We run science afternoons in schools and holiday clubs. Each child builds a small toy excavator, works it hard with the rest of the group, then takes it home. We need a self-assembly model excavator arm, moved by water pressure and by hand alone, that shows how a real digger's hydraulics work. Swing, boom, stick and bucket must each answer to their own control, and the children should see how every part moves.

The toy stands on a school desk indoors. Water will be spilled on it and wiped up. It is controlled, knocked and overloaded by impatient hands, so ordinary hard pushing must not break it. It must be built with small hand tools and without glue, because there is no time for drying. Tap water is the only thing that we add. The kit goes into our stock carton, whose inside is given below.

The maker is a small sheet-cutting workshop. It has no money for moulds, and its staff pack kits but don't assemble them.

| Need | Target or limit |
|---|---|
| Volume | 5,000 kits a year |
| Travel | swing 75°, boom 60°, stick 70°, bucket 75° |
| Load in the bucket | 20 g, without tipping on a level desk; the arm stays where it is let go |
| Reach | scoops from the desk 200 mm from the turning axis |
| Effort | at most 25 N from a finger with that load |
| Control stroke | at most 25 mm for a full movement |
| Mass, filled | at most 250 g |
| Largest piece | 260 × 150 mm (carton) |
| Cost of the packed kit | at most 8 euros |
| Safety | age 8 and up, EN 71-1 |

# The design

**What a thumb can give**

Two targets pull against each other: a short control stroke and a light push. I need cylinders that cost cents and let children see the water, so I start from disposable syringes. Turned or moulded cylinders would use up the 8 euros by themselves.

With equal syringes at both ends, a rod stroke of 39 mm needs 39 mm at the control, well over the 25 mm allowed. So the control is the larger one: 5 ml with a 12.45 mm bore, feeding 2.5 ml with a 9 mm bore. The ratio is (9/12.45)² = 0.52, and 39 mm becomes 20 mm. The price is force. 10 N at the rod is 1.6 bar on 63.6 mm², and that takes 19 N at the control plus the seals' drag. For impatient hands I size the structure for 15 N at the rod, or 2.4 bar.

A pull is weaker. Only the air pushes the working piston back into its barrel, so the rod can't pull more than 0.1 N/mm² × 63.6 mm² = 6 N. The working push therefore goes to lifting the boom, folding the stick and curling the bucket.

**Four triangles**

Each arm joint is a triangle of two fixed sides and one syringe. A bucket linkage like a real digger's would even out the torque, but it adds links and pins, and the plain triangle already gives 75°.

The boom is 120 mm between pins, the stick 95 mm, and the teeth lie 75 mm from the bucket pivot. With the stick fully out and the boom 5° above level, the teeth touch the desk 224 mm from the swing axis.

The boom decides the lift geometry. Its rod acts 84 mm along the bars, and its cradle rocks about 50 mm below the boom pin. The lever falls from 44 mm at the bottom to 17 mm at the top, so the top is the hard place. I estimate 0.09 N m there from arm and load, plus 0.07 N m of deliberate friction: 0.16/0.0174 = 9.2 N at the rod, about 18 N at the control before drag.

The friction is there because the arm must stay put. A lock nut and wave washer on the boom's root screw press the bars on the column, and the nut is closed until the loaded arm just stays. A valve in each circuit would hold better, but it costs money and gives four more places to leak.

The bars are 12 mm deep, in pairs. The boom drive's greatest torque is 15 N × 44 mm = 0.66 N m. Even all of it on the two bars at the rod's screw hole gives 660/119 = 5.5 MPa, against about 20 MPa even if only a third of the plies, at basswood's 60 MPa, run along the bar.

The stick's syringe has nearly 8 mm of stroke left when the stick is folded, so without a stop a fuller circuit would drive the rod end toward the stick's tail spacer. A plywood fold stop is therefore pressed into lobes below the tips of the boom bars, and the stick bars land on it at the end of their 70°. It takes 15 N × 28/14 = 30 N, half from each bar. The tail spacer sits 13 mm behind the stick's pivot, where the rod end clears it by 2.8 mm. At 16 mm only 0.1 mm would be left, less than the play in a pivot hole.

**Turning without toppling**

A rack and pinion could turn the column, but it needs teeth and a guide. One syringe on a 32 mm crank gives the same 75°. A crank has a dead centre, so I set its angle to stop 16° short of it, where the lever is still 18 mm. A peg in the base ends the travel both ways. At the extended end it takes 15 N × 28.5/22 = 19 N.

The column's 57 mm disc stands on a waxed ring of 48 mm, which slides on the base. The centre screw is clamped to the base and serves as a stud. The extended arm's weight lies far outside the ring, so the ring bears on its front rim and the stud's lock nut holds the disc down.

The swing axis stands only 34 mm behind the front edge, so that the bucket reaches the desk and not the base. The control rack sits at the far end as a counterweight. I estimate 93 g for base, rack and controls, centred about 155 mm behind the front edge: 141 N mm against about 110 N mm from the extended arm and its load. Swung 47.5° aside, the arm shifts the centre of gravity by about 130 × sin 47.5°/2.2 = 44 mm, inside the side edge at 67 mm.

**Wood that holds without glue**

The kit has 51 structural pieces in 28 shapes. At even 1,500 euros a cavity, moulds would cost 42,000 euros, or 8.4 euros a kit in the first year. That is more than the whole budget, so everything is flat and cut by laser. Acrylic tends to crack at pressed joints and fibreboard swells badly when wet, so I choose basswood plywood, 2.5 mm thick. Using 4 mm throughout would make the wood 1.6 times as heavy; only the thrust ring, swivel ring and crank boss have it.

Slots are 0.1 mm smaller than the tabs, and tabs and notches have 0.5 mm lead-ins. Batches of plywood vary, so each is measured and the slots follow it. The only cutting after the laser is two countersinks under the base, which keep the screw heads off the desk.

The paired plates nest: 30 mm over the boom bars and bucket brackets, 24.5 mm over the stick bars, 19 mm over the cradles, with 0.25 mm of play on each side. Most arm pivots are M3 screws that form their threads in the outer plates and turn in 3.25 mm holes in the inner ones. That saves nuts. Each syringe's flange sits in slots. On the working syringes, the thumb disc is gripped in slots of two plywood layers that form the rod's eye.

The bucket needs more care, since its drive peaks at 15 N × 31 mm = 0.47 N m. If the brackets held only the top panel, its tabs would take all of that twist. I run them on inside to the back panel. The tab centres of the two panels are 26 mm apart, so each panel takes 18 N.

**Water, building and repair**

Four clear PVC hoses, 180 to 400 mm long, push straight onto the nozzles. At 2.4 bar the water pushes a hose off with 0.24 × 15 mm² = 3.6 N, so I leave out clamps if a pull test on wet nozzles shows more grip.

The child builds base, swing peg and rack first, lays in the controls and presses on the lid. Then come the swing bracket, the syringes in their cradles, the column, boom, stick and bucket. The circuits are filled under water and the hoses go on last. The stick's circuit is filled with the stick folded and its control about 10 mm short of home, so that the fold stop is always reached. With too little water the fold ends early, but nothing is forced. An arm syringe comes out by its pivot screws and a control by lifting the lid.

**Against the brief**

- Volume: no tooling stands in the way; laser hours not yet counted.
- Travel: met, 75°, 60°, 70° and 75°, provided that the circuits are filled correctly. The loaded stick goes out by a pull and takes 2.6 N of the 6 N, so its working piston's drag must be measured and stay below 3.4 N.
- Reach: met, 224 mm.
- Load and tipping: stable by estimate, to be tested.
- Staying put: to be tested. At full reach I estimate 0.13 N m at the boom against 0.07 N m of friction, so the pistons' drag must hold about 0.06/0.04 = 1.5 N at its rod. The stick has no friction joint, and there drag alone must hold about 0.06/0.023 = 2.6 N. If it doesn't, that circuit needs a valve.
- Effort: about 18 N plus drag at the boom's top, to be tested against 25 N.
- Control stroke: met, 20.4 mm at most.
- Mass: estimated at 200 g filled, to be weighed.
- Largest piece: met, 236 × 134 mm.
- Small tools, no glue: the layout needs only small hand tools and no glue; the grip of the pressed joints is to be tested.
- Cost: not costed. Bought syringes, flat laser-cut pieces, self-formed threads and unclamped hoses serve it.
- EN 71-1: to be tested. The bucket's teeth have flat tips for this reason.
- Hard use and spills: to be tested. 15 N at the rod is only 29 N at the control, so a child's hard push must be measured and the joints sized for it. The plywood is bare, so it stains and can swell if water stands on it; if spills do that, it needs varnish.

One weak spot remains. The toy weighs about 2 N, so a 19 N push slides it unless the child holds the base. This stays open: the base needs a desk clamp, or the buyer must agree to a second hand on it.

design.py (build123d, millimetres) builds the pieces and their assembly, and ends with product, the parts list, where each made piece names the folder of its shop programs. Its other words: bodies: what moves as one, the first standing still; joins: how the copies of a body hold; joints: a tree, each at 0 in the pose drawn; stops: copies that meet at the end of a range; loops: pins that close a linkage; couples: gears, screws, belts and cables; cables: drawn only; order: each copy with the way it comes from, and how far; show: about six seconds of the product at work; carries: the load of its use; yearly: how many are made in a year; spec: the ratings, loads, sizes and flows of such a product; drives: what moves each axis; tools: tool points with their payload.

FILE: design.py
"""Plywood excavator arm with four syringe circuits: swing, boom, stick and bucket."""
import math
from typing import NamedTuple

from build123d import *


# Sheet and fits
T = 2.5  # basswood plywood for model kits; each batch is measured, and slots and widths follow it
RING_T = 4  # a thicker sheet for the rings and the boss under the turning pieces
GRIP = 0.1  # a slot is so much smaller than the tab that is pressed into it; the kerf is set on a trial joint
LEAD = 0.5  # lead-in chamfer on the corners of tabs and the mouths of notches
SIDE_PLAY = 0.25  # between nested links, on each side
HEAD_PLAY = 0.15  # end play of an upright pivot, set by backing its screw or nut off a third of a turn
SLIP = 0.2  # a hole is so much wider than the barrel or nut that slips into it
CORNER_R = 1  # eased corners of the small plates
PIN_D, RUN_D, PILOT_D = 3, 3.25, 2.3  # M3 screw, the hole that turns on it, the hole in which it forms its thread
SMALL_D, SMALL_PILOT_D = 2.2, 1.8  # ST2.2 tapping screw and its pilot
SUNK_HEAD_D, SUNK_HEAD_H, SINK_D = 5.6, 1.65, 6.7  # DIN 965 M3 head and its countersink under the base
SUNK_Z = (SINK_D - PIN_D) / 2 - SUNK_HEAD_H  # a seated head lies so far inside, and the base stands flat
WASHER_BORE, WASHER_D, WASHER_T = 3.2, 7, 0.5  # ISO 7089 M3
NUT_AF, NUT_H, LOCK_NUT_H = 5.5, 2.4, 4  # ISO 4032 and ISO 10511 M3
STUD_L, STUD_ROOM_D = 16, 7.5  # a countersunk screw, clamped to the base by washer and nut, and the hole that clears them

SWING, BOOM_RISE, STICK_FOLD, BUCKET_TILT = 47.5, 56.5, -97.5, 43

# Widths over the paired plates, which nest in each other
OUTER_W = 30  # boom bars and bucket brackets
COLUMN_W = OUTER_W - 2 * T  # the boom bars rub on the column sides
MIDDLE_W = OUTER_W - 2 * (T + SIDE_PLAY)  # stick bars
CRADLE_W = MIDDLE_W - 2 * (T + SIDE_PLAY)
CRADLE_GAP = CRADLE_W - 2 * T


class Syringe(NamedTuple):
    bore: float
    outside: float
    depth: float  # middle of the flange to the rim of the floor
    flange_l: float
    flange_w: float
    plunger_l: float  # rim of the piston to the middle of the thumb disc
    thumb_d: float
    tick_ml: float


# Disposable syringes; the nozzle is a 6 % Luer slip taper to ISO 80369-7
WORK = Syringe(9, 10.4, 59.5, 18.8, 13.2, 77, 13.2, 0.1)  # 2.5 ml, on the arm
CONTROL = Syringe(12.45, 13.7, 61, 25.5, 15.6, 82.5, 15.5, 0.2)  # 5 ml, in the rack
FLANGE_T, FLANGE_R, THUMB_T, RIB_T = 2, 3.5, 2, 1
FLOOR_T, FLOOR_CONE = 0.8, 1.5
NOZZLE_L, NOZZLE_TIP_D, NOZZLE_BORE, LUER_TAPER = 9.5, 4, 2, 0.06
PISTON_L, SEAT_T = 7.5, 1
KNOB_D, KNOB_L = 5, 4.5  # the plunger's knob inside the piston
BEAD_AT, BEAD_H = 1.5, 0.3  # ring in the barrel's mouth that keeps the plunger in
TICKS, TICK_W, TICK_DEPTH = 25, 0.3, 0.1
HOSE_D, HOSE_ON = 4.8, 6  # clear PVC, 3.2 mm bore; how far it is pushed on
HOSE_OVER_TAIL = 7.5  # the bucket hose lies on the stick's rod end
WATER_D = 1.5
FLOW_RATIO = (WORK.bore / CONTROL.bore) ** 2  # control stroke for each mm of rod

# Base
BASE_L, BASE_W, BASE_FRONT = 236, 134, 34  # the swing axis stands BASE_FRONT from the front edge
BASE_FRONT_R, BASE_REAR_R = 7, 4
BASE_REAR = BASE_L - BASE_FRONT

# Control rack
RACK_H, LID_L, CROSS_L = 21, 32.5, 31
RACK_Z = T + RACK_H / 2
RACK_PITCH = 34
RACK_FLANGE_X, WALL_X, CROSS_TAB_X = 198.5, 177.5, 188.5
CROSS_PITCH, RACK_TAB = 63, 12
CROSS_X = BASE_REAR - 0.5 - CROSS_L / 2
CONTROL_Y = {axis: (i - 1.5) * RACK_PITCH for i, axis in enumerate(("swing", "boom", "stick", "bucket"))}
# Piston above the barrel's floor. The stick's circuit is filled with the stick folded and its control 10 mm short of home,
# so that the fold stop is always reached; that plunger stands further in than the others
CONTROL_DRAWN = {"swing": 42, "boom": 29.5, "stick": 11.9, "bucket": 48.5}

# Turntable and column
THRUST_D = 48  # waxed ring that turns with the table and slides on the base
TABLE_D = 57
TABLE_TOP = T + RING_T + T
SWING_TRAVEL = 75
STOP_R, STOP_L, STOP_H, STOP_TAB = 22, 12, 3.7, 8  # a peg in the base takes 20 N at the ends of the thrust ring's gap
STOP_BEARING = SWING - SWING_TRAVEL / 2
CRANK_R, CRANK_EAR_R = 32, 5
CRANK_ANGLE = 77  # set back from nearly square, so that the swing stops 16 degrees short of dead centre
BOOM_PIN, COLUMN_FOOT_W, COLUMN_TOP_R = (2, 100), 22, 6
COLUMN_TAB, COLUMN_TAB_H = 16, T + RING_T - 0.2  # through turntable and thrust ring
COLUMN_Y = (COLUMN_W - T) / 2
LIFT_PIN = (5, 49.5)
TIE_Z, TIE_FRONT, TIE_REAR, TIE_W, TIE_LAP = 37, 5.5, -12, 34, -3
TIE_RECESS_R = 6  # lets the boom hose pass
FOOT_FRONT, FOOT_W, FOOT_LAP, FOOT_SCREW_Y, FOOT_EAR_R = 9, 10, -1, 16.5, 3.5

# Boom and stick
BAR_W = 12
BOOM_L, BOOM_EYE = 120, 84
WAVE_GAP = 0.7  # a lock nut presses the DIN 137 wave washer on the root screw; 16 N give 0.07 N m of friction
STICK_L, STICK_TAIL, SPARE_HOLE_X = 95, 32, 15
SPACER_X, SPACER_L, SPACER_TAB = (-13, 78), 10.5, 5.5  # the rod end clears the tail spacer by 2.8 mm when the stick is folded
FOLD_STOP_X, FOLD_LOBE_L = 14, 8  # the stop's middle along the folded stick, and the lobe of the boom bar that holds it

# Cradle and rod end
LUG_DROP, LUG_R = 10, 4.5  # the cradle rocks on a lug below the barrel, between the bars
CRADLE_H, CRADLE_END_X, CRADLE_FLANGE_X, CRADLE_TAB, CRADLE_NECK_R = 10.5, 0.5, 64, 5.5, 1.4
HEAD_L, HEAD_W, HEAD_NOSE, HEAD_R = 10, 18.5, 4, 2.5
NOZZLE_HOLE_D = 4.8
EYE_REACH, EYE_HEAD_L, EYE_NOSE_L, EYE_NOSE_W, EYE_NOSE_R = 8, 8.5, 4, 9, 3  # EYE_REACH: pin to thumb disc
EYE_SCREW_X, STEM_SLOT_W = -4.3, 1.8  # the screw threads both layers, so it keeps them a rib's thickness apart

# Swing bracket
SWIVEL_AT = (48, -39)  # the stud that the bracket turns on, under a washer and lock nut
SWIVEL_DROP, SWIVEL_LOBE_R = 11, 5.5  # it stands beside the flange, so that the rod keeps a lever of 18 mm when it is in
SWIVEL_RING_D = 16  # the base plate slides on it
SWIVEL_Z = T + RING_T + CRADLE_W / 2  # the thumb disc passes over the turntable
SWIVEL_L, SWIVEL_FLANGE_X, COLLAR_X, COLLAR_TAB = 18, 5.5, -4.8, 7
SWIVEL_EAR_Y, SWIVEL_EAR_R = 9, 3.3
SUNK_AT = ((0, 0), SWIVEL_AT)

# Bucket, about its pivot
BUCKET_W = 47.5
BUCKET_GAP = BUCKET_W - 2 * T
SHELL_START = 7
SHELL_RUNS = ((33.5, -20), (24.5, -72), (24.5, -124), (35, -149))  # length and heading: top, back, floor, lip
PANEL_TRIM = 0.65  # panels end short of the sharp corners, so that their inner edges meet; the lip begins right at its blunt one
BUCKET_TAB = 6.5
# Each bracket runs on inside the bucket. Its toe hooks behind the top and stands in a notch of the back, and its heel lies
# on the back, so the tabs of both panels take the torque as a couple: 18 N each at the drive's peak
TOE_END, HEEL_END = 2.5, 15  # along the back; the toes' tips come out in the seam
LIP_TAB_X, TEETH, TOOTH_L, TOOTH_TIP = 16.5, 9, 5, 0.6
CHEEK_TOP, CHEEK_CURVE, CHEEK_HEEL = (5.8, 1.5), ((41.5, -16), (41, -53)), 4.7
BRACKET_FRONT, BRACKET_L, BRACKET_H, BRACKET_R = 5.5, 32, 14.5, 2.8
HORN_PIN, HORN_W = (15, 27.5), 10.5

# Pan head screws: diameter -> head diameter, head height, pitch
SCREW_HEADS = {PIN_D: (5.6, 2.4, 0.5), SMALL_D: (4.2, 1.8, 0.8)}
SCREWS = {"Boom screw": (PIN_D, 35), "Pivot screw": (PIN_D, 30), "Short pivot screw": (PIN_D, 25), "Crank screw": (PIN_D, 16),
          "Foot screw": (PIN_D, 8), "Bracket screw": (SMALL_D, 19), "Small screw": (SMALL_D, 6.5)}

# Travel of the axes from the pose, and the hand's work. The swing ends at its peg both ways, and the stick's fold at the stop
# between the boom bars. At the other ends a piston bottoms or two pieces meet
RANGES = {"swing": (-SWING_TRAVEL, 0), "boom": (-55, 5), "stick": (-7, 63), "bucket": (-75, 0)}
PAYLOAD_KG = 0.02  # estimated; with it at full reach the model stands on a slope of 19 degrees
ROD_N, ROD_PEAK_N, AXIS_SPEED = 10, 15, 40  # 10 N at the rod is 1.6 bar, and 19 N under the thumb plus the seals' drag
PEAK_BAR = round(10 * ROD_PEAK_N / (math.pi * WORK.bore**2 / 4), 1)


def shell_corners():
    """Where each panel of the bucket begins; x runs along the panel and y points out of the bucket."""
    at, corners = Vector(SHELL_START, 0).rotate(Axis.Z, SHELL_RUNS[0][1]), []
    for length, heading in SHELL_RUNS:
        corners.append(Pos(at) * Rot(0, 0, heading))
        at += Vector(length, 0).rotate(Axis.Z, heading)
    return corners


SHELL = shell_corners()
SHELL_TABS = [corner * Pos(run[0] / 2, 0) for corner, run in zip(SHELL[:3], SHELL_RUNS)] + [SHELL[3] * Pos(LIP_TAB_X, 0)]
LIP_L = SHELL_RUNS[3][0]
# In the boom's frame: the rear edges of the folded stick's bars land flat on the stop
FOLD_STOP = Pos(BOOM_L, 0) * Rot(0, 0, STICK_FOLD + RANGES["stick"][0]) * Pos(FOLD_STOP_X, -(BAR_W + T) / 2)


def slot(length, width=T, rotation=0):
    """Cuts the slot that grips a tab or flange of that size."""
    Rectangle(length - GRIP, width - GRIP, rotation=rotation, mode=Mode.SUBTRACT)


def tabs(width, length):
    """Adds a strip along y whose ends are tabs, with a lead-in at each corner."""
    x, y = width / 2, length / 2
    half = [(x - LEAD, -y), (x, LEAD - y), (x, y - LEAD), (x - LEAD, y)]
    Polygon(*half, *[(-u, -v) for u, v in half], align=None)


def notch(floor, mouth, across, width=T - GRIP):
    """Cuts a notch along x that grips a crossing plate; its mouth is flared."""
    lead = math.copysign(LEAD, mouth - floor)
    flank = [(floor, width / 2), (mouth - lead, width / 2), (mouth + lead, width / 2 + 2 * LEAD)]
    Polygon(*[(x, across - y) for x, y in flank], *[(x, across + y) for x, y in flank[::-1]], align=None, mode=Mode.SUBTRACT)


def hole(diameter, *places):
    with Locations(*places):
        Circle(diameter / 2, mode=Mode.SUBTRACT)


def rack_slots(flange_t):
    """The slots that base and lid have in common: cross walls and the control syringes' flanges."""
    with Locations((CROSS_TAB_X, 0)), GridLocations(0, CROSS_PITCH, 1, 3):
        slot(RACK_TAB)
    with Locations((RACK_FLANGE_X, 0)), GridLocations(0, RACK_PITCH, 1, 4):
        slot(CONTROL.flange_w, flange_t, rotation=90)


def make_base():
    with BuildPart() as base:
        with BuildSketch() as outline:
            with Locations((BASE_L / 2 - BASE_FRONT, 0)):
                Rectangle(BASE_L, BASE_W)
            fillet(outline.vertices().group_by(Axis.X)[0], BASE_FRONT_R)
            fillet(outline.vertices().group_by(Axis.X)[-1], BASE_REAR_R)
            rack_slots(FLANGE_T)
            with Locations((WALL_X, 0)), GridLocations(0, 2 * RACK_PITCH, 1, 2):  # front wall's lower tabs
                slot(RACK_TAB, rotation=90)
            with PolarLocations(STOP_R, 1, STOP_BEARING):
                slot(STOP_TAB, rotation=90)
        extrude(amount=T / 2, both=True)
        with Locations(*[Pos(x, y, -T / 2) * Rot(180, 0, 0) for x, y in SUNK_AT]):
            CounterSinkHole(RUN_D / 2, SINK_D / 2, counter_sink_angle=90)
    return base.part


def make_rack_lid():
    with BuildPart() as lid:
        with BuildSketch():
            with Locations((BASE_REAR - LID_L / 2, 0)):
                RectangleRounded(LID_L, BASE_W, CORNER_R)
            rack_slots(FLANGE_T + GRIP + SLIP)  # it slips over the flanges, and only the tabs grip
            with Locations((WALL_X, 0)), GridLocations(0, RACK_PITCH, 1, 3):
                slot(RACK_TAB, rotation=90)
        extrude(amount=T / 2, both=True)
    return lid.part


def make_rack_front_wall():
    with BuildPart() as wall:
        with BuildSketch():
            Rectangle(BASE_W, RACK_H)
            with Locations((0, RACK_H / 2)), GridLocations(RACK_PITCH, 0, 3, 1):
                tabs(RACK_TAB, 2 * T)
            with Locations((0, -RACK_H / 2)), GridLocations(2 * RACK_PITCH, 0, 2, 1):
                tabs(RACK_TAB, 2 * T)
            with GridLocations(CROSS_PITCH, 0, 3, 1), Locations(Rot(0, 0, 90)):  # halved over the cross walls
                notch(0, -RACK_H / 2, 0)
            with GridLocations(RACK_PITCH, 0, 4, 1), Locations(Rot(0, 0, 90)):  # saddles, open toward the lid
                notch(0, RACK_H / 2, 0, CONTROL.outside + SLIP)
                hole(CONTROL.outside + SLIP, (0, 0))
        extrude(amount=T / 2, both=True)
    return wall.part


def make_rack_cross_wall():
    with BuildPart() as wall:
        with BuildSketch():
            RectangleRounded(CROSS_L, RACK_H, CORNER_R)
            with Locations((CROSS_TAB_X - CROSS_X, 0)):
                tabs(RACK_TAB, RACK_H + 2 * T)
            with Locations(Pos(WALL_X - CROSS_X, 0) * Rot(0, 0, 90)):
                notch(0, RACK_H / 2, 0)
        extrude(amount=T / 2, both=True)
    return wall.part


def make_swing_stop():
    with BuildPart() as stop:
        with BuildSketch():
            Rectangle(STOP_L, STOP_H, align=(Align.CENTER, Align.MIN))
            tabs(STOP_TAB, 2 * T)
        extrude(amount=T / 2, both=True)
    return stop.part


def gap_end(radius, side):
    """Where the swing stop's end face crosses that radius, at either end of the travel."""
    return Vector(math.sqrt(radius**2 - (STOP_L / 2) ** 2), -side * STOP_L / 2).rotate(Axis.Z, 180 - side * SWING_TRAVEL / 2)


def make_thrust_ring():
    rim, floor = THRUST_D / 2, STOP_R - T / 2 - LEAD
    with BuildPart() as thrust:
        with BuildSketch():
            with BuildLine():  # the swing stop stands in the gap at the rear
                ThreePointArc(gap_end(rim, -1), (rim, 0), gap_end(rim, 1))
                ThreePointArc(gap_end(floor, -1), (-floor, 0), gap_end(floor, 1))
                for side in (-1, 1):
                    Line(gap_end(floor, side), gap_end(rim, side))
            make_face()
            with GridLocations(0, 2 * COLUMN_Y, 1, 2):
                slot(COLUMN_TAB)
            with PolarLocations(COLUMN_Y, 2, 90):  # traps for the foot screws' nuts
                Rectangle(FOOT_SCREW_Y + FOOT_EAR_R - COLUMN_Y, NUT_AF + SLIP, align=(Align.MIN, Align.CENTER), mode=Mode.SUBTRACT)
            hole(STUD_ROOM_D, (0, 0))
        extrude(amount=RING_T / 2, both=True)
    return thrust.part


def make_crank_boss():
    with BuildPart() as boss:
        with BuildSketch():
            Circle(CRANK_EAR_R)
            RegularPolygon((NUT_AF + SLIP) / 2, 6, major_radius=False, mode=Mode.SUBTRACT)  # holds the crank screw's upper nut
        extrude(amount=RING_T / 2, both=True)
    return boss.part


def make_swivel_ring():
    with BuildPart() as ring:
        with BuildSketch():
            Circle(SWIVEL_RING_D / 2)
            hole(STUD_ROOM_D, (0, 0))
        extrude(amount=RING_T / 2, both=True)
    return ring.part


def make_turntable():
    with BuildPart() as table:
        with BuildSketch():
            Circle(TABLE_D / 2)
            with Locations(Rot(0, 0, CRANK_ANGLE)):  # the crank's ear lies under the rod end
                SlotCenterPoint((CRANK_R / 2, 0), (CRANK_R, 0), 2 * CRANK_EAR_R)
                hole(RUN_D, (CRANK_R, 0))
            with GridLocations(0, 2 * COLUMN_Y, 1, 2):
                slot(COLUMN_TAB)
            hole(RUN_D, (0, 0), (0, FOOT_SCREW_Y), (0, -FOOT_SCREW_Y))
        extrude(amount=T / 2, both=True)
    return table.part


def make_column_side():
    with BuildPart() as side:
        with BuildSketch():
            with BuildLine():
                x, y = BOOM_PIN
                flanks = Polyline((x - COLUMN_TOP_R, y), (-COLUMN_FOOT_W / 2, 0), (COLUMN_FOOT_W / 2, 0), (x + COLUMN_TOP_R, y))
                ThreePointArc(flanks @ 1, (x, y + COLUMN_TOP_R), flanks @ 0)
            make_face()
            tabs(COLUMN_TAB, 2 * COLUMN_TAB_H)
            notch(FOOT_LAP, -COLUMN_FOOT_W / 2, T / 2, T)  # the foot slides in here and holds the tab down
            notch(TIE_LAP, (flanks.edges()[0] @ (1 - TIE_Z / y)).X, TIE_Z)
            hole(PILOT_D, LIFT_PIN)
            hole(RUN_D, BOOM_PIN)
        extrude(amount=T / 2, both=True)
    return side.part


def make_column_tie():
    with BuildPart() as tie:
        with BuildSketch():
            with Locations(((TIE_FRONT + TIE_REAR) / 2, 0)):
                RectangleRounded(TIE_FRONT - TIE_REAR, TIE_W, CORNER_R)
            for side in (-1, 1):
                notch(TIE_LAP, TIE_FRONT, side * COLUMN_Y)
            hole(2 * TIE_RECESS_R, (TIE_REAR, 0))
        extrude(amount=T / 2, both=True)
    return tie.part


def make_column_foot():
    screw_at = (0, FOOT_SCREW_Y - COLUMN_Y)
    with BuildPart() as foot:
        with BuildSketch():
            with Locations(((FOOT_FRONT - COLUMN_FOOT_W / 2) / 2, 0)):
                RectangleRounded(FOOT_FRONT + COLUMN_FOOT_W / 2, FOOT_W, CORNER_R)
            with Locations(screw_at):
                Circle(FOOT_EAR_R)
            notch(FOOT_LAP, FOOT_FRONT, 0)
            hole(RUN_D, screw_at)
        extrude(amount=T / 2, both=True)
    return foot.part


def make_boom_bar():
    with BuildPart() as bar:
        with BuildSketch():
            SlotCenterPoint((BOOM_L / 2, 0), (BOOM_L, 0), BAR_W)
            with Locations(FOLD_STOP):  # a lobe below the bar holds the fold stop
                SlotCenterPoint((-FOLD_LOBE_L / 2, 0), (0, 0), BAR_W)
                slot(SPACER_TAB)
            hole(RUN_D, (0, 0))
            hole(PILOT_D, (BOOM_EYE, 0), (BOOM_L, 0))
        extrude(amount=T / 2, both=True)
    return bar.part


def make_stick_bar():
    with BuildPart() as bar:
        with BuildSketch():
            SlotCenterPoint(((STICK_L - STICK_TAIL) / 2, 0), (STICK_L, 0), BAR_W)
            hole(PILOT_D, (-STICK_TAIL, 0))
            hole(RUN_D, (0, 0), (SPARE_HOLE_X, 0), (STICK_L, 0))
            with Locations(*[(x, 0) for x in SPACER_X]):
                slot(SPACER_TAB)
        extrude(amount=T / 2, both=True)
    return bar.part


def tabbed_plate(length, gap, tab, bore=0):
    """A plate that spans the gap between two sides, with one tab through each."""
    with BuildPart() as plate:
        with BuildSketch():
            Rectangle(length, gap)
            tabs(tab, gap + 2 * T)
            if bore:
                hole(bore, (0, 0))
        extrude(amount=T / 2, both=True)
    return plate.part


def make_stick_spacer():
    return tabbed_plate(SPACER_L, MIDDLE_W - 2 * T, SPACER_TAB)


def make_fold_stop():
    return tabbed_plate(SPACER_L, OUTER_W - 2 * T, SPACER_TAB)


def make_cradle_end():
    return tabbed_plate(CRADLE_H, CRADLE_GAP, CRADLE_TAB, NOZZLE_HOLE_D)


def make_swing_collar():
    return tabbed_plate(HEAD_W, CRADLE_GAP, COLLAR_TAB, WORK.outside + SLIP)


def make_bucket_top():
    return tabbed_plate(SHELL_RUNS[0][0] - 2 * PANEL_TRIM, BUCKET_GAP, BUCKET_TAB)


def make_bucket_back():
    half = SHELL_RUNS[1][0] / 2
    with BuildPart() as back:
        with BuildSketch():
            Rectangle(2 * (half - PANEL_TRIM), BUCKET_GAP)
            tabs(BUCKET_TAB, BUCKET_W)
            for side in (-1, 1):  # the brackets' toes stand in these, which also set their spacing
                notch(TOE_END - half, PANEL_TRIM - half, side * (OUTER_W - T) / 2)
        extrude(amount=T / 2, both=True)
    return back.part


def make_bucket_panel():
    return tabbed_plate(SHELL_RUNS[2][0] - 2 * PANEL_TRIM, BUCKET_GAP, BUCKET_TAB)


def make_bucket_lip():
    pitch = BUCKET_GAP / (TEETH - 1)
    with BuildPart() as lip:
        with BuildSketch():
            Rectangle(LIP_L, BUCKET_GAP, align=(Align.MIN, Align.CENTER))
            with Locations((LIP_TAB_X, 0)):
                tabs(BUCKET_TAB, BUCKET_W)
            with Locations((LIP_L - TOOTH_L / 2, 0)):  # the outer teeth stand in front of the cheeks
                Rectangle(TOOTH_L, BUCKET_W)
            with Locations((LIP_L, 0)), GridLocations(0, pitch, 1, TEETH - 1):
                mouth = (pitch - TOOTH_TIP) / 2
                Polygon((0, -mouth), (0, mouth), (-TOOTH_L + TOOTH_TIP, 0), align=None, mode=Mode.SUBTRACT)
        extrude(amount=T / 2, both=True)
    return lip.part


def make_bucket_cheek():
    toe, heel = ((SHELL[3] * Pos(LIP_L - TOOTH_L, y)).position for y in (-T / 2, CHEEK_HEEL))
    with BuildPart() as cheek:
        with BuildSketch():
            with BuildLine():
                crown = TangentArc(CHEEK_TOP, CHEEK_CURVE[0], tangent=(1, 0))
                back = TangentArc(*CHEEK_CURVE, tangent=crown % 1)
                TangentArc(CHEEK_CURVE[1], heel, tangent=back % 1)
                Polyline(heel, toe, CHEEK_TOP)
            make_face()
            with Locations(*SHELL_TABS):
                slot(BUCKET_TAB)
        extrude(amount=T / 2, both=True)
    return cheek.part


def make_bucket_bracket():
    top, back, top_l = SHELL[0], SHELL[1], SHELL_RUNS[0][0]
    heel = [top, top * Pos(0, -BRACKET_H / 2), back * Pos(HEEL_END, -1.5 * T), back * Pos(HEEL_END, -T / 2)]
    toe = [back * Pos(TOE_END, -T / 2), back * Pos(TOE_END, T / 2), back * Pos(PANEL_TRIM, T / 2),
           top * Pos(top_l - PANEL_TRIM, (T - GRIP) / 2), top * Pos(top_l - PANEL_TRIM, 0)]
    with BuildPart() as bracket:
        with BuildSketch():
            with Locations(top * Pos(BRACKET_L / 2 - BRACKET_FRONT - SHELL_START, 0)):
                RectangleRounded(BRACKET_L, BRACKET_H, BRACKET_R)
            SlotCenterPoint((HORN_PIN[0], HORN_PIN[1] / 2), HORN_PIN, HORN_W)
            Polygon(*[corner.position for corner in heel + toe], align=None)
            with Locations(top * Pos(top_l - PANEL_TRIM, 0)):  # the top slides in from the side, and is gripped
                Rectangle(top_l - 2 * PANEL_TRIM + SLIP, T - GRIP, align=(Align.MAX, Align.CENTER), mode=Mode.SUBTRACT)
            hole(PILOT_D, (0, 0), HORN_PIN)
        extrude(amount=T / 2, both=True)
    return bracket.part


def make_cradle_side():
    head_rear = CRADLE_FLANGE_X + HEAD_NOSE - HEAD_L
    with BuildPart() as side:
        with BuildSketch() as outline:
            with Locations(((head_rear - LUG_R) / 2, LUG_DROP)):
                Rectangle(head_rear + LUG_R, CRADLE_H)
            with Locations((head_rear + HEAD_L / 2, LUG_DROP)):
                RectangleRounded(HEAD_L, HEAD_W, HEAD_R)
            SlotCenterPoint((0, LUG_DROP / 2), (0, 0), 2 * LUG_R)
            necks = [v for v in outline.vertices() if abs(abs(v.Y - LUG_DROP) - CRADLE_H / 2) < 0.01 and (v.X > 0 or v.Y > LUG_DROP)]
            fillet(necks, CRADLE_NECK_R)
            with Locations((CRADLE_END_X, LUG_DROP)):
                slot(CRADLE_TAB, rotation=90)
            with Locations((CRADLE_FLANGE_X, LUG_DROP)):
                slot(WORK.flange_w, FLANGE_T, rotation=90)
            hole(RUN_D, (0, 0))
        extrude(amount=T / 2, both=True)
    return side.part


def make_rod_end():
    rear = -EYE_REACH - HEAD_NOSE
    with BuildPart() as end:
        with BuildSketch():
            with Locations((rear + EYE_HEAD_L / 2, 0)):
                RectangleRounded(EYE_HEAD_L, HEAD_W, HEAD_R)
            with Locations(((EYE_NOSE_L - EYE_REACH) / 2, 0)):
                RectangleRounded(EYE_NOSE_L + EYE_REACH, EYE_NOSE_W, EYE_NOSE_R)
            with Locations((-EYE_REACH, 0)):  # the thumb disc goes in edge-on, and one rib lies in the stem slot
                slot(WORK.thumb_d + 2 * SLIP, THUMB_T, rotation=90)
                Rectangle(HEAD_NOSE, STEM_SLOT_W, align=(Align.MAX, Align.CENTER), mode=Mode.SUBTRACT)
            hole(RUN_D, (0, 0))
            hole(SMALL_PILOT_D, (EYE_SCREW_X, 0))
        extrude(amount=T / 2, both=True)
    return end.part


def swing_plate_outline():
    """What both plates of the swing bracket have: two screwed ears, and the slots for flange and collar."""
    ears = [(0, SWIVEL_EAR_Y), (0, -SWIVEL_EAR_Y)]
    RectangleRounded(SWIVEL_L, HEAD_W, CORNER_R)
    with Locations(*ears):
        Circle(SWIVEL_EAR_R)
    with Locations((SWIVEL_FLANGE_X, 0)):
        slot(WORK.flange_w, FLANGE_T, rotation=90)
    with Locations((COLLAR_X, 0)):
        slot(COLLAR_TAB, rotation=90)
    hole(SMALL_PILOT_D, *ears)


def make_swing_plate():
    with BuildPart() as plate:
        with BuildSketch():
            swing_plate_outline()
            hole(PILOT_D, (0, 0))
        extrude(amount=T / 2, both=True)
    return plate.part


def make_swing_base_plate():
    stud = (SWIVEL_FLANGE_X, -SWIVEL_DROP)
    with BuildPart() as plate:
        with BuildSketch():
            with Locations(stud):  # this lobe turns on the swivel screw
                Circle(SWIVEL_LOBE_R)
            swing_plate_outline()
            hole(RUN_D, stud)
        extrude(amount=T / 2, both=True)
    return plate.part


def nozzle_tip(size):
    return -size.depth - FLOOR_T - FLOOR_CONE - NOZZLE_L


def make_barrel(size):
    """About the middle of the flange, with the mouth toward +x and the flange's wings along z."""
    inner, outer, tip = size.bore / 2, size.outside / 2, nozzle_tip(size)
    pitch = 1000 * size.tick_ml / (math.pi * inner**2)
    with BuildPart() as barrel:
        with BuildSketch(Plane.YZ):
            RectangleRounded(size.flange_w, size.flange_l, FLANGE_R)
            Circle(inner, mode=Mode.SUBTRACT)
        extrude(amount=FLANGE_T / 2, both=True)
        with BuildSketch():
            Polygon((0, inner), (0, outer), (-size.depth - FLOOR_T, outer), (tip + NOZZLE_L, (NOZZLE_TIP_D + LUER_TAPER * NOZZLE_L) / 2),
                    (tip, NOZZLE_TIP_D / 2), (tip, NOZZLE_BORE / 2), (-size.depth - FLOOR_CONE, NOZZLE_BORE / 2), (-size.depth, inner),
                    (-BEAD_AT, inner), (-BEAD_AT, inner - BEAD_H), (-BEAD_AT / 2, inner - BEAD_H), align=None)
        revolve(axis=Axis.X)
        for every, arc in ((1, 40), (5, 100)):
            with BuildSketch(Plane.XY.rotated((-arc / 2, 0, 0))):
                with Locations(*[(-size.depth + i * pitch, outer) for i in range(0, TICKS + 1, every)]):
                    Rectangle(TICK_W, 2 * TICK_DEPTH)
            revolve(axis=Axis.X, revolution_arc=arc, mode=Mode.SUBTRACT)
    return barrel.part


def make_plunger(size):
    """About the rim of the piston, with the thumb disc toward +x."""
    rib, neck = size.bore / 2 - BEAD_H - 0.05, size.bore * 0.36
    seat, thumb = PISTON_L + SEAT_T, size.plunger_l - THUMB_T / 2
    edge = [(seat, rib), (thumb - 15, rib), (thumb - 10, neck), (thumb, neck)]
    with BuildPart() as plunger:
        with BuildSketch():
            with Locations((PISTON_L, 0)):
                Rectangle(KNOB_L, KNOB_D / 2, align=(Align.MAX, Align.MIN))
                Rectangle(SEAT_T, size.bore / 2 - 0.05, align=(Align.MIN, Align.MIN))
            with Locations((thumb, 0)):
                Rectangle(THUMB_T, size.thumb_d / 2, align=(Align.MIN, Align.MIN))
        revolve(axis=Axis.X)
        with BuildSketch(Plane.XY, Plane.XZ):
            Polygon(*[(x, -y) for x, y in edge], *edge[::-1], align=None)
        extrude(amount=RIB_T / 2, both=True)
    return plunger.part


def make_piston(size):
    """Rubber cap with two sealing lips."""
    lip, waist, land = size.bore / 2, size.bore / 2 - 0.5, PISTON_L / 4
    with BuildPart() as piston:
        with BuildSketch():
            Polygon((-FLOOR_CONE, 0), (PISTON_L - KNOB_L, 0), (PISTON_L - KNOB_L, KNOB_D / 2), (PISTON_L, KNOB_D / 2), (PISTON_L, lip),
                    (PISTON_L - land, lip), (PISTON_L - land - 0.5, waist), (land + 0.5, waist), (land, lip), (0, lip),
                    (-FLOOR_CONE, NOZZLE_BORE / 2), align=None)
        revolve(axis=Axis.X)
    return piston.part


def cross_recess(head_d, top, depth):
    for plane in (Plane.XZ, Plane.YZ):
        with BuildSketch() as blade:
            Polygon((-0.1 * head_d, top - depth), (0.1 * head_d, top - depth), (0.3 * head_d, top), (-0.3 * head_d, top), align=None)
        extrude(plane * blade.sketch, amount=0.06 * head_d, both=True, mode=Mode.SUBTRACT)


def make_screw(diameter, length):
    """Cross-recessed pan head; the shank points to -z."""
    head_d, head_h, _ = SCREW_HEADS[diameter]
    with BuildPart() as screw:
        Cylinder(head_d / 2, head_h, align=(Align.CENTER, Align.CENTER, Align.MIN))
        fillet(screw.edges().sort_by(Axis.Z)[-1], 0.7 * head_h)
        Cylinder(diameter / 2, length, align=(Align.CENTER, Align.CENTER, Align.MAX))
        cross_recess(head_d, head_h, 0.75 * head_h)
    return screw.part


def make_sunk_screw(length):
    """Cross-recessed countersunk head, with its top at z = 0."""
    shank, head = PIN_D / 2, SUNK_HEAD_D / 2
    with BuildPart() as screw:
        with BuildSketch(Plane.XZ):
            Polygon((0, 0), (0, -length), (shank, -length), (shank, -SUNK_HEAD_H), (head, head - shank - SUNK_HEAD_H), (head, 0), align=None)
        revolve(axis=Axis.Z)
        cross_recess(SUNK_HEAD_D, 0, shank)
    return screw.part


def make_nut(height, collar=0):
    with BuildPart() as nut:
        with BuildSketch():
            RegularPolygon(NUT_AF / 2, 6, major_radius=False)
        extrude(amount=height - collar)
        if collar:  # holds the nylon insert
            Cylinder(NUT_AF / 2 - 0.1, height, align=(Align.CENTER, Align.CENTER, Align.MIN))
        Hole(PIN_D / 2)
    return nut.part


def make_washer():
    with BuildPart() as washer:
        with BuildSketch():
            Circle(WASHER_D / 2)
            hole(WASHER_BORE, (0, 0))
        extrude(amount=WASHER_T)
    return washer.part


# Frames. In those of the arm x points outward, y up and z along the pins, away from the swing syringe.
ON_EDGE, FLIP, ACROSS = Rot(90, 0, 0), Rot(180, 0, 0), Rot(0, 90, 0) * Rot(0, 0, 90)
TABLE = Pos(0, 0, TABLE_TOP) * Rot(0, 0, 180 + SWING)
COLUMN = TABLE * ON_EDGE
BOOM = COLUMN * Pos(*BOOM_PIN) * Rot(0, 0, BOOM_RISE)
STICK = BOOM * Pos(BOOM_L, 0) * Rot(0, 0, STICK_FOLD)
BUCKET = STICK * Pos(STICK_L, 0) * Rot(0, 0, BUCKET_TILT)
LIFT = COLUMN * Pos(*LIFT_PIN)
CRANK = TABLE * Rot(0, 0, CRANK_ANGLE) * Pos(CRANK_R, 0, SWIVEL_Z - TABLE_TOP)
AXES = {"swing": TABLE, "boom": BOOM, "stick": STICK, "bucket": BUCKET}
ARM_AXES = ("boom", "stick", "bucket")


class Ram(NamedTuple):
    """The places of one working syringe."""
    mount: Location
    barrel: Location
    piston: Location
    eye: Location
    drawn: float  # piston above the barrel's floor


def aim(pivot, pin, drop, flange_x):
    """Turns a syringe's holder about its pivot until the rod end lies on the pin."""
    to_pin = (pivot.inverse() * pin).position
    reach = math.sqrt(to_pin.length**2 - drop**2)
    mount = pivot * Rot(0, 0, math.degrees(math.atan2(to_pin.Y, to_pin.X) - math.atan2(drop, reach)))
    rim = reach - EYE_REACH - WORK.plunger_l
    return Ram(mount, mount * Pos(flange_x, drop), mount * Pos(rim, drop), mount * Pos(reach, drop), rim - flange_x + WORK.depth)


RAMS = {"swing": aim(Pos(*SWIVEL_AT, SWIVEL_Z), CRANK, SWIVEL_DROP, 0),
        "boom": aim(LIFT, BOOM * Pos(BOOM_EYE, 0), LUG_DROP, CRADLE_FLANGE_X),
        "stick": aim(BOOM, STICK * Pos(-STICK_TAIL, 0), LUG_DROP, CRADLE_FLANGE_X),
        "bucket": aim(STICK, BUCKET * Pos(*HORN_PIN), LUG_DROP, CRADLE_FLANGE_X)}
SWIVEL = RAMS["swing"].barrel * Pos(-SWIVEL_FLANGE_X, 0)
CRANK_EAR = CRANK * Pos(0, 0, TABLE_TOP - SWIVEL_Z)
CONTROLS = {axis: Pos(RACK_FLANGE_X, y, RACK_Z) * FLIP for axis, y in CONTROL_Y.items()}
CONTROL_PISTONS = {axis: place * Pos(CONTROL_DRAWN[axis] - CONTROL.depth, 0) for axis, place in CONTROLS.items()}


def pair(frame, width):
    """Two plates, so far apart over their outer faces."""
    return [frame * Pos(0, 0, side * (width - T) / 2) for side in (-1, 1)]


def through(frame, width):
    """A screw that enters such a pair from the swing syringe's side."""
    return frame * Pos(0, 0, -width / 2) * FLIP

if __name__ == "__main__":
    cross_wall, column_side, foot, boom_bar = make_rack_cross_wall(), make_column_side(), make_column_foot(), make_boom_bar()
    stick_bar, spacer, cheek, bracket = make_stick_bar(), make_stick_spacer(), make_bucket_cheek(), make_bucket_bracket()
    cradle_side, cradle_end, rod_end = make_cradle_side(), make_cradle_end(), make_rod_end()
    work_barrel, work_plunger, work_piston = make_barrel(WORK), make_plunger(WORK), make_piston(WORK)
    control_barrel, control_plunger, control_piston = make_barrel(CONTROL), make_plunger(CONTROL), make_piston(CONTROL)
    screw = {name: make_screw(*size) for name, size in SCREWS.items()}
    nut, lock_nut, washer, stud = make_nut(NUT_H), make_nut(LOCK_NUT_H, collar=1.6), make_washer(), make_sunk_screw(STUD_L)
    arm_rams = [RAMS[axis] for axis in ARM_AXES]
    assembly = Compound(children=[
        Pos(0, 0, T / 2) * make_base(),  # Base-1
        *[Pos(CROSS_X, i * CROSS_PITCH, RACK_Z) * ON_EDGE * cross_wall for i in (-1, 0, 1)],  # Rack cross wall
        Pos(WALL_X, 0, RACK_Z) * ACROSS * make_rack_front_wall(),  # Rack front wall-1
        Pos(0, 0, RACK_H + 1.5 * T) * make_rack_lid(),  # Rack lid-1
        *[place * control_barrel for place in CONTROLS.values()],  # Control barrel
        *[place * control_plunger for place in CONTROL_PISTONS.values()],  # Control plunger
        *[place * control_piston for place in CONTROL_PISTONS.values()],  # Control piston
        Rot(0, 0, STOP_BEARING) * Pos(STOP_R, 0, T) * ACROSS * make_swing_stop(),  # Swing stop-1
        TABLE * Pos(0, 0, -T - RING_T / 2) * make_thrust_ring(),  # Thrust ring-1
        Pos(*SWIVEL_AT, T + RING_T / 2) * make_swivel_ring(),  # Swivel ring-1
        CRANK_EAR * Pos(0, 0, RING_T / 2) * make_crank_boss(),  # Crank boss-1
        TABLE * Pos(0, 0, -T / 2) * make_turntable(),  # Turntable-1
        *[place * column_side for place in pair(COLUMN, COLUMN_W)],  # Column side
        *[TABLE * Pos(0, 0, T / 2) * turn * Pos(0, COLUMN_Y) * foot for turn in (Rot(), FLIP)],  # Column foot
        TABLE * Pos(0, 0, TIE_Z) * make_column_tie(),  # Column tie-1
        *[place * boom_bar for place in pair(BOOM, OUTER_W)],  # Boom bar
        BOOM * FOLD_STOP * ON_EDGE * make_fold_stop(),  # Fold stop-1
        *[place * stick_bar for place in pair(STICK, MIDDLE_W)],  # Stick bar
        *[STICK * Pos(x, 0) * ON_EDGE * spacer for x in SPACER_X],  # Stick spacer
        *[place * cheek for place in pair(BUCKET, BUCKET_W)],  # Bucket cheek
        BUCKET * SHELL_TABS[0] * ON_EDGE * make_bucket_top(),  # Bucket top-1
        BUCKET * SHELL_TABS[1] * ON_EDGE * make_bucket_back(),  # Bucket back-1
        BUCKET * SHELL_TABS[2] * ON_EDGE * make_bucket_panel(),  # Bucket panel-1
        BUCKET * SHELL[3] * ON_EDGE * make_bucket_lip(),  # Bucket lip-1
        *[place * bracket for place in pair(BUCKET, OUTER_W)],  # Bucket bracket
        pair(SWIVEL, CRADLE_W)[0] * make_swing_base_plate(),  # Swing base plate-1
        pair(SWIVEL, CRADLE_W)[1] * make_swing_plate(),  # Swing plate-1
        SWIVEL * Pos(COLLAR_X, 0) * ACROSS * make_swing_collar(),  # Swing collar-1
        *[place * cradle_side for ram in arm_rams for place in pair(ram.mount, CRADLE_W)],  # Cradle side
        *[ram.mount * Pos(CRADLE_END_X, LUG_DROP) * ACROSS * cradle_end for ram in arm_rams],  # Cradle end
        *[ram.barrel * work_barrel for ram in RAMS.values()],  # Cylinder barrel
        *[ram.piston * work_plunger for ram in RAMS.values()],  # Cylinder plunger
        *[ram.piston * work_piston for ram in RAMS.values()],  # Cylinder piston
        *[place * rod_end for ram in RAMS.values() for place in pair(ram.eye, 2 * T + RIB_T)],  # Rod end
        *[ram.eye * Pos(EYE_SCREW_X, 0, T + RIB_T / 2) * screw["Small screw"] for ram in arm_rams],  # Small screw
        through(BOOM, OUTER_W) * screw["Boom screw"],  # Boom screw-1
        *[through(BOOM * Pos(x, 0), OUTER_W) * screw["Pivot screw"] for x in (BOOM_EYE, BOOM_L)],  # Pivot screw
        through(BUCKET, OUTER_W) * screw["Pivot screw"],  # Pivot screw-3
        BUCKET * Pos(*HORN_PIN, OUTER_W / 2) * screw["Pivot screw"],  # Pivot screw-4
        through(LIFT, COLUMN_W) * screw["Short pivot screw"],  # Short pivot screw-1
        through(STICK * Pos(-STICK_TAIL, 0), MIDDLE_W) * screw["Short pivot screw"],  # Short pivot screw-2
        CRANK * Pos(0, 0, T + RIB_T / 2 + HEAD_PLAY) * screw["Crank screw"],  # Crank screw-1
        *[TABLE * Pos(0, side * FOOT_SCREW_Y, T) * screw["Foot screw"] for side in (1, -1)],  # Foot screw
        *[SWIVEL * Pos(0, side * SWIVEL_EAR_Y, CRADLE_W / 2) * screw["Bracket screw"] for side in (1, -1)],  # Bracket screw
        Pos(0, 0, SUNK_Z) * FLIP * stud,  # Centre screw-1
        Pos(*SWIVEL_AT, SUNK_Z) * FLIP * stud,  # Swivel screw-1
        *[Pos(x, y, T) * washer for x, y in SUNK_AT],  # Washer
        *[Pos(x, y, T + WASHER_T) * nut for x, y in SUNK_AT],  # Nut
        *[Pos(x, y, TABLE_TOP + HEAD_PLAY) * washer for x, y in SUNK_AT],  # Washer
        *[Pos(x, y, TABLE_TOP + HEAD_PLAY + WASHER_T) * lock_nut for x, y in SUNK_AT],  # Lock nut
        *[TABLE * Pos(0, side * FOOT_SCREW_Y, -T - NUT_H) * Rot(0, 0, 90) * nut for side in (1, -1)],  # Nut
        CRANK_EAR * nut,  # Nut-5
        CRANK_EAR * Pos(0, 0, -T - WASHER_T) * washer,  # Washer-5
        CRANK_EAR * Pos(0, 0, -T - WASHER_T - NUT_H) * nut,  # Nut-6
        *[BOOM * turn * Pos(0, 0, CRADLE_W / 2) * washer for turn in (FLIP, Rot())],  # Washer
        BOOM * Pos(0, 0, OUTER_W / 2) * make_washer(),  # Wave washer-1
        BOOM * Pos(0, 0, OUTER_W / 2 + WAVE_GAP) * lock_nut,  # Lock nut-3
    ])


def at(frame, x=0, y=0, z=0):
    return [round(v, 3) for v in (frame * Pos(x, y, z)).position]


def way(frame, x=0, y=0, z=0):
    return [round(v, 6) for v in ((frame * Pos(x, y, z)).position - frame.position).normalized()]


def copies(piece, *numbers):
    return [f"{piece}-{n}" for n in numbers]


def rod_range(axis):
    """How far the rod goes in and out from the pose while the axis runs through its range."""
    frame, ram = AXES[axis], RAMS[axis]
    eye = (ram.mount.inverse() * ram.eye).position
    spans = [((frame * Rot(0, 0, angle) * frame.inverse() * ram.eye).position - ram.mount.position).length for angle in RANGES[axis]]
    return sorted(round(math.sqrt(span**2 - eye.Y**2) - eye.X, 2) for span in spans)


def rod_stroke(axis):
    rod_in, rod_out = rod_range(axis)
    return rod_out - rod_in


def mean_lever(axis):
    low, high = RANGES[axis]
    return rod_stroke(axis) / math.radians(high - low)


WOODEN = ["Base", "Rack cross wall", "Rack front wall", "Rack lid", "Swing stop", "Thrust ring", "Swivel ring", "Crank boss",
          "Turntable", "Column side", "Column foot", "Column tie", "Boom bar", "Fold stop", "Stick bar", "Stick spacer",
          "Bucket cheek", "Bucket top", "Bucket back", "Bucket panel", "Bucket lip", "Bucket bracket",
          "Swing base plate", "Swing plate", "Swing collar", "Cradle side", "Cradle end", "Rod end"]
pieces = {name: {"folder": name.lower().replace(" ", "_"), "material": "plywood", "finish": "plywood"} for name in WOODEN}
for kind, unit, grams in (("Cylinder", "disposable syringe 2.5 ml, Luer slip, as hydraulic cylinder", (1.5, 1.2, 0.3)),
                          ("Control", "disposable syringe 5 ml, Luer slip", (2.2, 1.9, 0.6))):
    pieces[f"{kind} barrel"] = {"bought": unit, "material": "PP", "finish": "clear", "grams": grams[0]}
    pieces[f"{kind} plunger"] = {"bought": unit, "material": "PP", "finish": "white plastic", "grams": grams[1]}
    pieces[f"{kind} piston"] = {"bought": unit, "material": "rubber", "finish": "black rubber", "grams": grams[2]}
# The arm's plain pivots have no nuts: each machine screw forms its thread in both outer plates, and is loaded in shear.
for name, (diameter, length) in SCREWS.items():
    size = f"M3x{length}, ISO 7045" if diameter == PIN_D else f"ST2.2x{length}, tapping, DIN 7981 F"
    pieces[name] = {"bought": f"cross-recessed pan head screw {size}", "material": "steel", "finish": "zinc steel",
                    "threads": [{"male": True, "d": diameter, "pitch": -SCREW_HEADS[diameter][2], "from": [0, 0, 0], "to": [0, 0, -length]}]}
for name, finish in (("Boom screw", "zinc steel"), ("Crank screw", "zinc steel"), ("Foot screw", "blackened steel")):  # these have nuts
    pieces[name] = {"bought": f"ISO7045 M3x{SCREWS[name][1]}", "finish": finish}
for name in ("Centre screw", "Swivel screw"):
    pieces[name] = {"bought": f"cross-recessed countersunk screw M3x{STUD_L}, DIN 965", "material": "steel", "finish": "zinc steel",
                    "threads": [{"male": True, "d": PIN_D, "pitch": SCREW_HEADS[PIN_D][2], "from": [0, 0, -SUNK_HEAD_H], "to": [0, 0, -STUD_L]}]}
pieces["Nut"] = {"bought": "ISO4032 M3"}
pieces["Lock nut"] = {"bought": "ISO10511 M3"}
pieces["Washer"] = {"bought": "ISO7089 M3"}
pieces["Wave washer"] = {"bought": "DIN137 M3"}

SHELL_PANELS = ["Bucket top-1", "Bucket back-1", "Bucket panel-1", "Bucket lip-1"]
bodies = {
    "frame": ["Base-1"],
    "column": ["Turntable-1", "Thrust ring-1", "Column tie-1", "Short pivot screw-1", "Crank screw-1", "Crank boss-1", "Washer-5",
               *copies("Column side", 1, 2), *copies("Column foot", 1, 2), *copies("Foot screw", 1, 2), *copies("Nut", 3, 4, 5, 6)],
    "boom": [*copies("Boom bar", 1, 2), "Fold stop-1", *copies("Pivot screw", 1, 2), "Boom screw-1", *copies("Washer", 6, 7), "Wave washer-1", "Lock nut-3"],
    "stick": [*copies("Stick bar", 1, 2), *copies("Stick spacer", 1, 2), "Short pivot screw-2"],
    "bucket": [*SHELL_PANELS, *copies("Bucket cheek", 1, 2), *copies("Bucket bracket", 1, 2), *copies("Pivot screw", 3, 4)],
}
PARENT = {"swing": "frame", "boom": "column", "stick": "boom", "bucket": "stick"}
MOVED = {"swing": "column", "boom": "boom", "stick": "stick", "bucket": "bucket"}
MOUNTED_ON = {"swing": "frame", "boom": "column", "stick": "boom", "bucket": "boom"}
joints, loops, couples, drives, joins = [], [], [], [], []
for n, (axis, ram) in enumerate(RAMS.items(), 1):
    holder = (["Swing base plate-1", "Swing plate-1", "Swing collar-1", *copies("Bracket screw", 1, 2)] if axis == "swing"
              else [*copies("Cradle side", 2 * n - 3, 2 * n - 2), f"Cradle end-{n - 1}"])
    layers = copies("Rod end", 2 * n - 1, 2 * n)
    bodies[f"{axis} cylinder"] = [f"Cylinder barrel-{n}", *holder]
    bodies[f"{axis} rod"] = [f"Cylinder plunger-{n}", f"Cylinder piston-{n}", *layers, *([] if axis == "swing" else [f"Small screw-{n - 1}"])]
    bodies[f"{axis} control"] = [f"Control plunger-{n}", f"Control piston-{n}"]
    joins += [[side, inner, "press"] for side in holder[:2] for inner in (holder[2], f"Cylinder barrel-{n}")]
    joins += [[layer, f"Cylinder plunger-{n}", "press"] for layer in layers]
    joins.append([f"Control barrel-{n}", "Base-1", "press"])
    joints += [
        {"name": axis, "type": "hinge", "on": PARENT[axis], "moves": MOVED[axis], "at": at(AXES[axis]), "axis": way(AXES[axis], z=1), "range": RANGES[axis]},
        {"name": f"{axis} cylinder", "type": "hinge", "on": MOUNTED_ON[axis], "moves": f"{axis} cylinder", "at": at(ram.mount), "axis": way(ram.mount, z=1)},
        {"name": f"{axis} rod", "type": "slide", "on": f"{axis} cylinder", "moves": f"{axis} rod", "at": at(ram.piston), "axis": way(ram.piston, x=1)},
        # A control plunger has more stroke than this; the range is the part of it that its axis uses
        {"name": f"{axis} control", "type": "slide", "on": "frame", "moves": f"{axis} control", "at": at(CONTROL_PISTONS[axis]), "axis": [1, 0, 0],
         "range": sorted(round(-FLOW_RATIO * end, 2) for end in rod_range(axis))},
    ]
    loops.append({"between": [f"{axis} rod", MOVED[axis]], "at": at(ram.eye), "axis": way(ram.eye, z=1)})
    couples.append({"follows": f"{axis} control", "drive": f"{axis} rod", "ratio": -FLOW_RATIO, "cable": True})
    # Torques for a push at the mean lever. A pull gives 6 N at most, and the payload asks 2.6 N of it
    drives.append({"joint": axis, "by": [f"Cylinder barrel-{n}", f"Cylinder plunger-{n}"], "speed": AXIS_SPEED,
                   "rated": round(ROD_N * mean_lever(axis) / 1000, 2), "peak": round(ROD_PEAK_N * mean_lever(axis) / 1000, 2)})

next(joint for joint in joints if joint["name"] == "boom")["holds_by"] = ["Boom bar-2", "Column side-2"]  # pressed by the wave washer
stops = [{"joint": "swing", "at": end, "between": ["Thrust ring-1", "Swing stop-1"]} for end in RANGES["swing"]]
stops.append({"joint": "stick", "at": RANGES["stick"][0], "between": ["Stick bar-1", "Fold stop-1"]})

joins.append(["Swing stop-1", "Base-1", "press"])
joins += [[wall, plate, "press"] for wall in ("Rack front wall-1", *copies("Rack cross wall", 1, 2, 3)) for plate in ("Base-1", "Rack lid-1")]
joins += [[wall, "Rack front wall-1", "press"] for wall in copies("Rack cross wall", 1, 2, 3)]
joins += [[f"Column side-{n}", other, "press"] for n in (1, 2) for other in ("Turntable-1", "Thrust ring-1", "Column tie-1", f"Column foot-{n}")]
joins += [[bar, spacer, "press"] for bar in copies("Stick bar", 1, 2) for spacer in copies("Stick spacer", 1, 2)]
joins += [[bar, "Fold stop-1", "press"] for bar in copies("Boom bar", 1, 2)]
joins += [[cheek, panel, "press"] for cheek in copies("Bucket cheek", 1, 2) for panel in SHELL_PANELS]
joins += [[bracket, panel, "press"] for bracket in copies("Bucket bracket", 1, 2) for panel in SHELL_PANELS[:2]]


def circuit(axis, *route):
    """The hose from nozzle to nozzle, and in it the column of water from piston to piston."""
    start, end = CONTROLS[axis], RAMS[axis].barrel
    hose = [["frame", at(start, nozzle_tip(CONTROL) + HOSE_ON), way(start, x=-1)], *route,
            [f"{axis} cylinder", at(end, nozzle_tip(WORK) + HOSE_ON), way(end, x=1)]]
    water = [[f"{axis} control", at(CONTROL_PISTONS[axis], -FLOOR_CONE), way(start, x=-1)], *hose,
             [f"{axis} rod", at(RAMS[axis].piston, -FLOOR_CONE), way(end, x=1)]]
    return [{"d": HOSE_D, "finish": "clear", "through": hose}, {"d": WATER_D, "finish": "clear", "through": water}]


# There are no electrics. Each circuit is closed and full of water: control syringe, hose, cylinder.
# The seals' drag holds stick and bucket. The boom's lock nut is closed until the loaded arm just stays where it is let go.
# The hoses are cut 180, 185, 225 and 400 mm long, filled under water and pushed on last.
# They hang free between their nozzles; the points on the way only give their shape
hoses = [
    *circuit("swing", ["swing cylinder", [83, -82, 5.5], [-0.7, -0.7, -0.05]], ["swing cylinder", [67, -110, 3], [0, -1, 0]],
             ["swing cylinder", [83, -126, 6], [1, 0, 0.25]], ["swing cylinder", [99, -110, 14], [0, 1, 0.25]]),
    *circuit("boom", ["frame", [80, -9, 8], [-1, 0.35, 0]], ["column", [16, 14, 32], [-0.5, -0.3, 0.8]]),
    *circuit("stick", ["frame", [85, 17, 8], [-1, 0, 0]], ["column", [19, 18, 52], [-0.3, -0.15, 1]]),
    *circuit("bucket", ["frame", [88, 47, 34], [-0.6, -0.15, 0.8]], ["boom", [16, 2, 190], [-0.42, -0.4, 0.8]],
             ["stick", at(STICK, -STICK_TAIL, HOSE_OVER_TAIL), way(STICK, x=1, y=0.15)]),
]


def put(*names, coming=(0, 0, 1), travel=30):
    return {"put": list(names), "from": list(coming), "travel": travel}


def syringe(kind, n):
    return [f"{kind} {part}-{n}" for part in ("barrel", "plunger", "piston")]


def ram_steps(n, axis):
    """A working syringe gets its rod end and its cradle or collar."""
    frame = RAMS[axis].mount
    near, far, rear = way(frame, z=-1), way(frame, z=1), way(frame, x=-1)
    steps = [put(*syringe("Cylinder", n)), put(f"Rod end-{2 * n - 1}", coming=near), put(f"Rod end-{2 * n}", coming=far)]
    if axis == "swing":
        return steps + [put("Swing collar-1", coming=rear, travel=80), put("Swing plate-1", coming=far)]
    return steps + [put(f"Small screw-{n - 1}", coming=far), put(f"Cradle end-{n - 1}", coming=rear),
                    put(f"Cradle side-{2 * n - 3}", coming=near), put(f"Cradle side-{2 * n - 2}", coming=far)]


NEAR, FAR, REAR, BELOW = way(COLUMN, z=-1), way(COLUMN, z=1), way(COLUMN, x=-1), (0, 0, -1)
order = [
    put("Base-1"), put(*copies("Washer", 1, 2)), put(*copies("Nut", 1, 2)), put("Centre screw-1", "Swivel screw-1", coming=BELOW), put("Swing stop-1"),
    *[put(wall) for wall in copies("Rack cross wall", 1, 2, 3)], put("Rack front wall-1"),
    *[put(*syringe("Control", n)) for n in (1, 2, 3, 4)], put("Rack lid-1"),
    put("Swivel ring-1"), put("Swing base plate-1"), put("Washer-4"), put("Lock nut-2"),
    *[{"group": f"{axis} syringe", "steps": ram_steps(n, axis)} for n, axis in enumerate(RAMS, 1)],
    {"group": "column", "steps": [put("Turntable-1"), put(*copies("Column side", 1, 2)), put(*copies("Column foot", 1, 2), coming=REAR),
                                  put("Thrust ring-1", coming=BELOW), put(*copies("Nut", 3, 4), coming=BELOW), put(*copies("Foot screw", 1, 2)),
                                  put("Crank boss-1"), put("Nut-5"), put("@swing syringe"), put("Crank screw-1"),
                                  put("Washer-5", coming=BELOW), put("Nut-6", coming=BELOW)]},
    put("@column"), put(*copies("Bracket screw", 1, 2)), put("Washer-3", travel=120), put("Lock nut-1", travel=120), put("Column tie-1", coming=REAR),
    put("@boom syringe", coming=way(COLUMN, x=1), travel=60), put("Short pivot screw-1", coming=NEAR, travel=40),
    put("@stick syringe", coming=way(RAMS["stick"].mount, y=1), travel=40), put(*copies("Washer", 6, 7), coming=REAR),
    put("Boom bar-1", coming=NEAR), put("Fold stop-1", coming=FAR), put("Boom bar-2", coming=FAR), put("Boom screw-1", "Pivot screw-1", coming=NEAR, travel=40),
    put("Wave washer-1", coming=FAR), put("Lock nut-3", coming=FAR),
    {"group": "stick", "steps": [put("Stick bar-1"), put(*copies("Stick spacer", 1, 2), coming=FAR), put("Stick bar-2", coming=FAR)]},
    put("@stick", coming=way(STICK, y=1), travel=40), put("Short pivot screw-2", coming=NEAR, travel=40),
    put("@bucket syringe", coming=way(STICK, y=1), travel=40), put("Pivot screw-2", coming=NEAR, travel=40),
    {"group": "bucket", "steps": [put("Bucket top-1"), put("Bucket bracket-1", coming=NEAR), put("Bucket bracket-2", coming=FAR),
                                  put("Bucket back-1", coming=way(BUCKET * SHELL[1], x=1)), put("Bucket cheek-1", coming=NEAR),
                                  put("Bucket panel-1", coming=FAR), put("Bucket lip-1", coming=FAR), put("Bucket cheek-2", coming=FAR)]},
    put("@bucket", coming=way(BUCKET, x=1), travel=60), put("Pivot screw-3", coming=NEAR, travel=40), put("Pivot screw-4", coming=FAR, travel=40),
]

DIG = [((-72, -12, 55, 0), 1.4), ((-72, -40, 46, 0), 0.8), ((-72, -36, 18, -72), 1.2), ((-72, 0, 12, -72), 0.9), ((0, 0, 0, -72), 1), ((0, 0, 0, 0), 0.8)]

product = {
    "name": "Plywood hydraulic excavator arm kit", "yearly": 5000,
    "pieces": pieces, "bodies": bodies, "joins": joins, "joints": joints, "stops": stops, "loops": loops, "couples": couples, "drives": drives,
    "cables": hoses, "order": order,
    "tools": [{"on": "Bucket lip-1", "at": at(BUCKET * SHELL[3], LIP_TAB_X, -T / 2), "payload_kg": PAYLOAD_KG}],
    "show": [{"move": dict(zip(AXES, pose)), "seconds": seconds} for pose, seconds in DIG],
    "carries": [{"on": ["Bucket lip-1"], "newtons": round(9.81 * PAYLOAD_KG, 2)}],
    "spec": {"grams": 200,
             "use": "toy",  # for ages 8 and up
             "work": [{"drive": f"{axis} control", "by": "finger", "out": axis, "travel": high - low} for axis, (low, high) in RANGES.items()],
             "flows": [{"of": "water", "bar": PEAK_BAR, "bore": WATER_D, "in": at(barrel, nozzle_tip(size) + 1), "out": at(piston, -FLOOR_CONE - 0.5)}
                       for axis, ram in RAMS.items()
                       for size, barrel, piston in ((CONTROL, CONTROLS[axis], CONTROL_PISTONS[axis]), (WORK, ram.barrel, ram.piston))]},
}
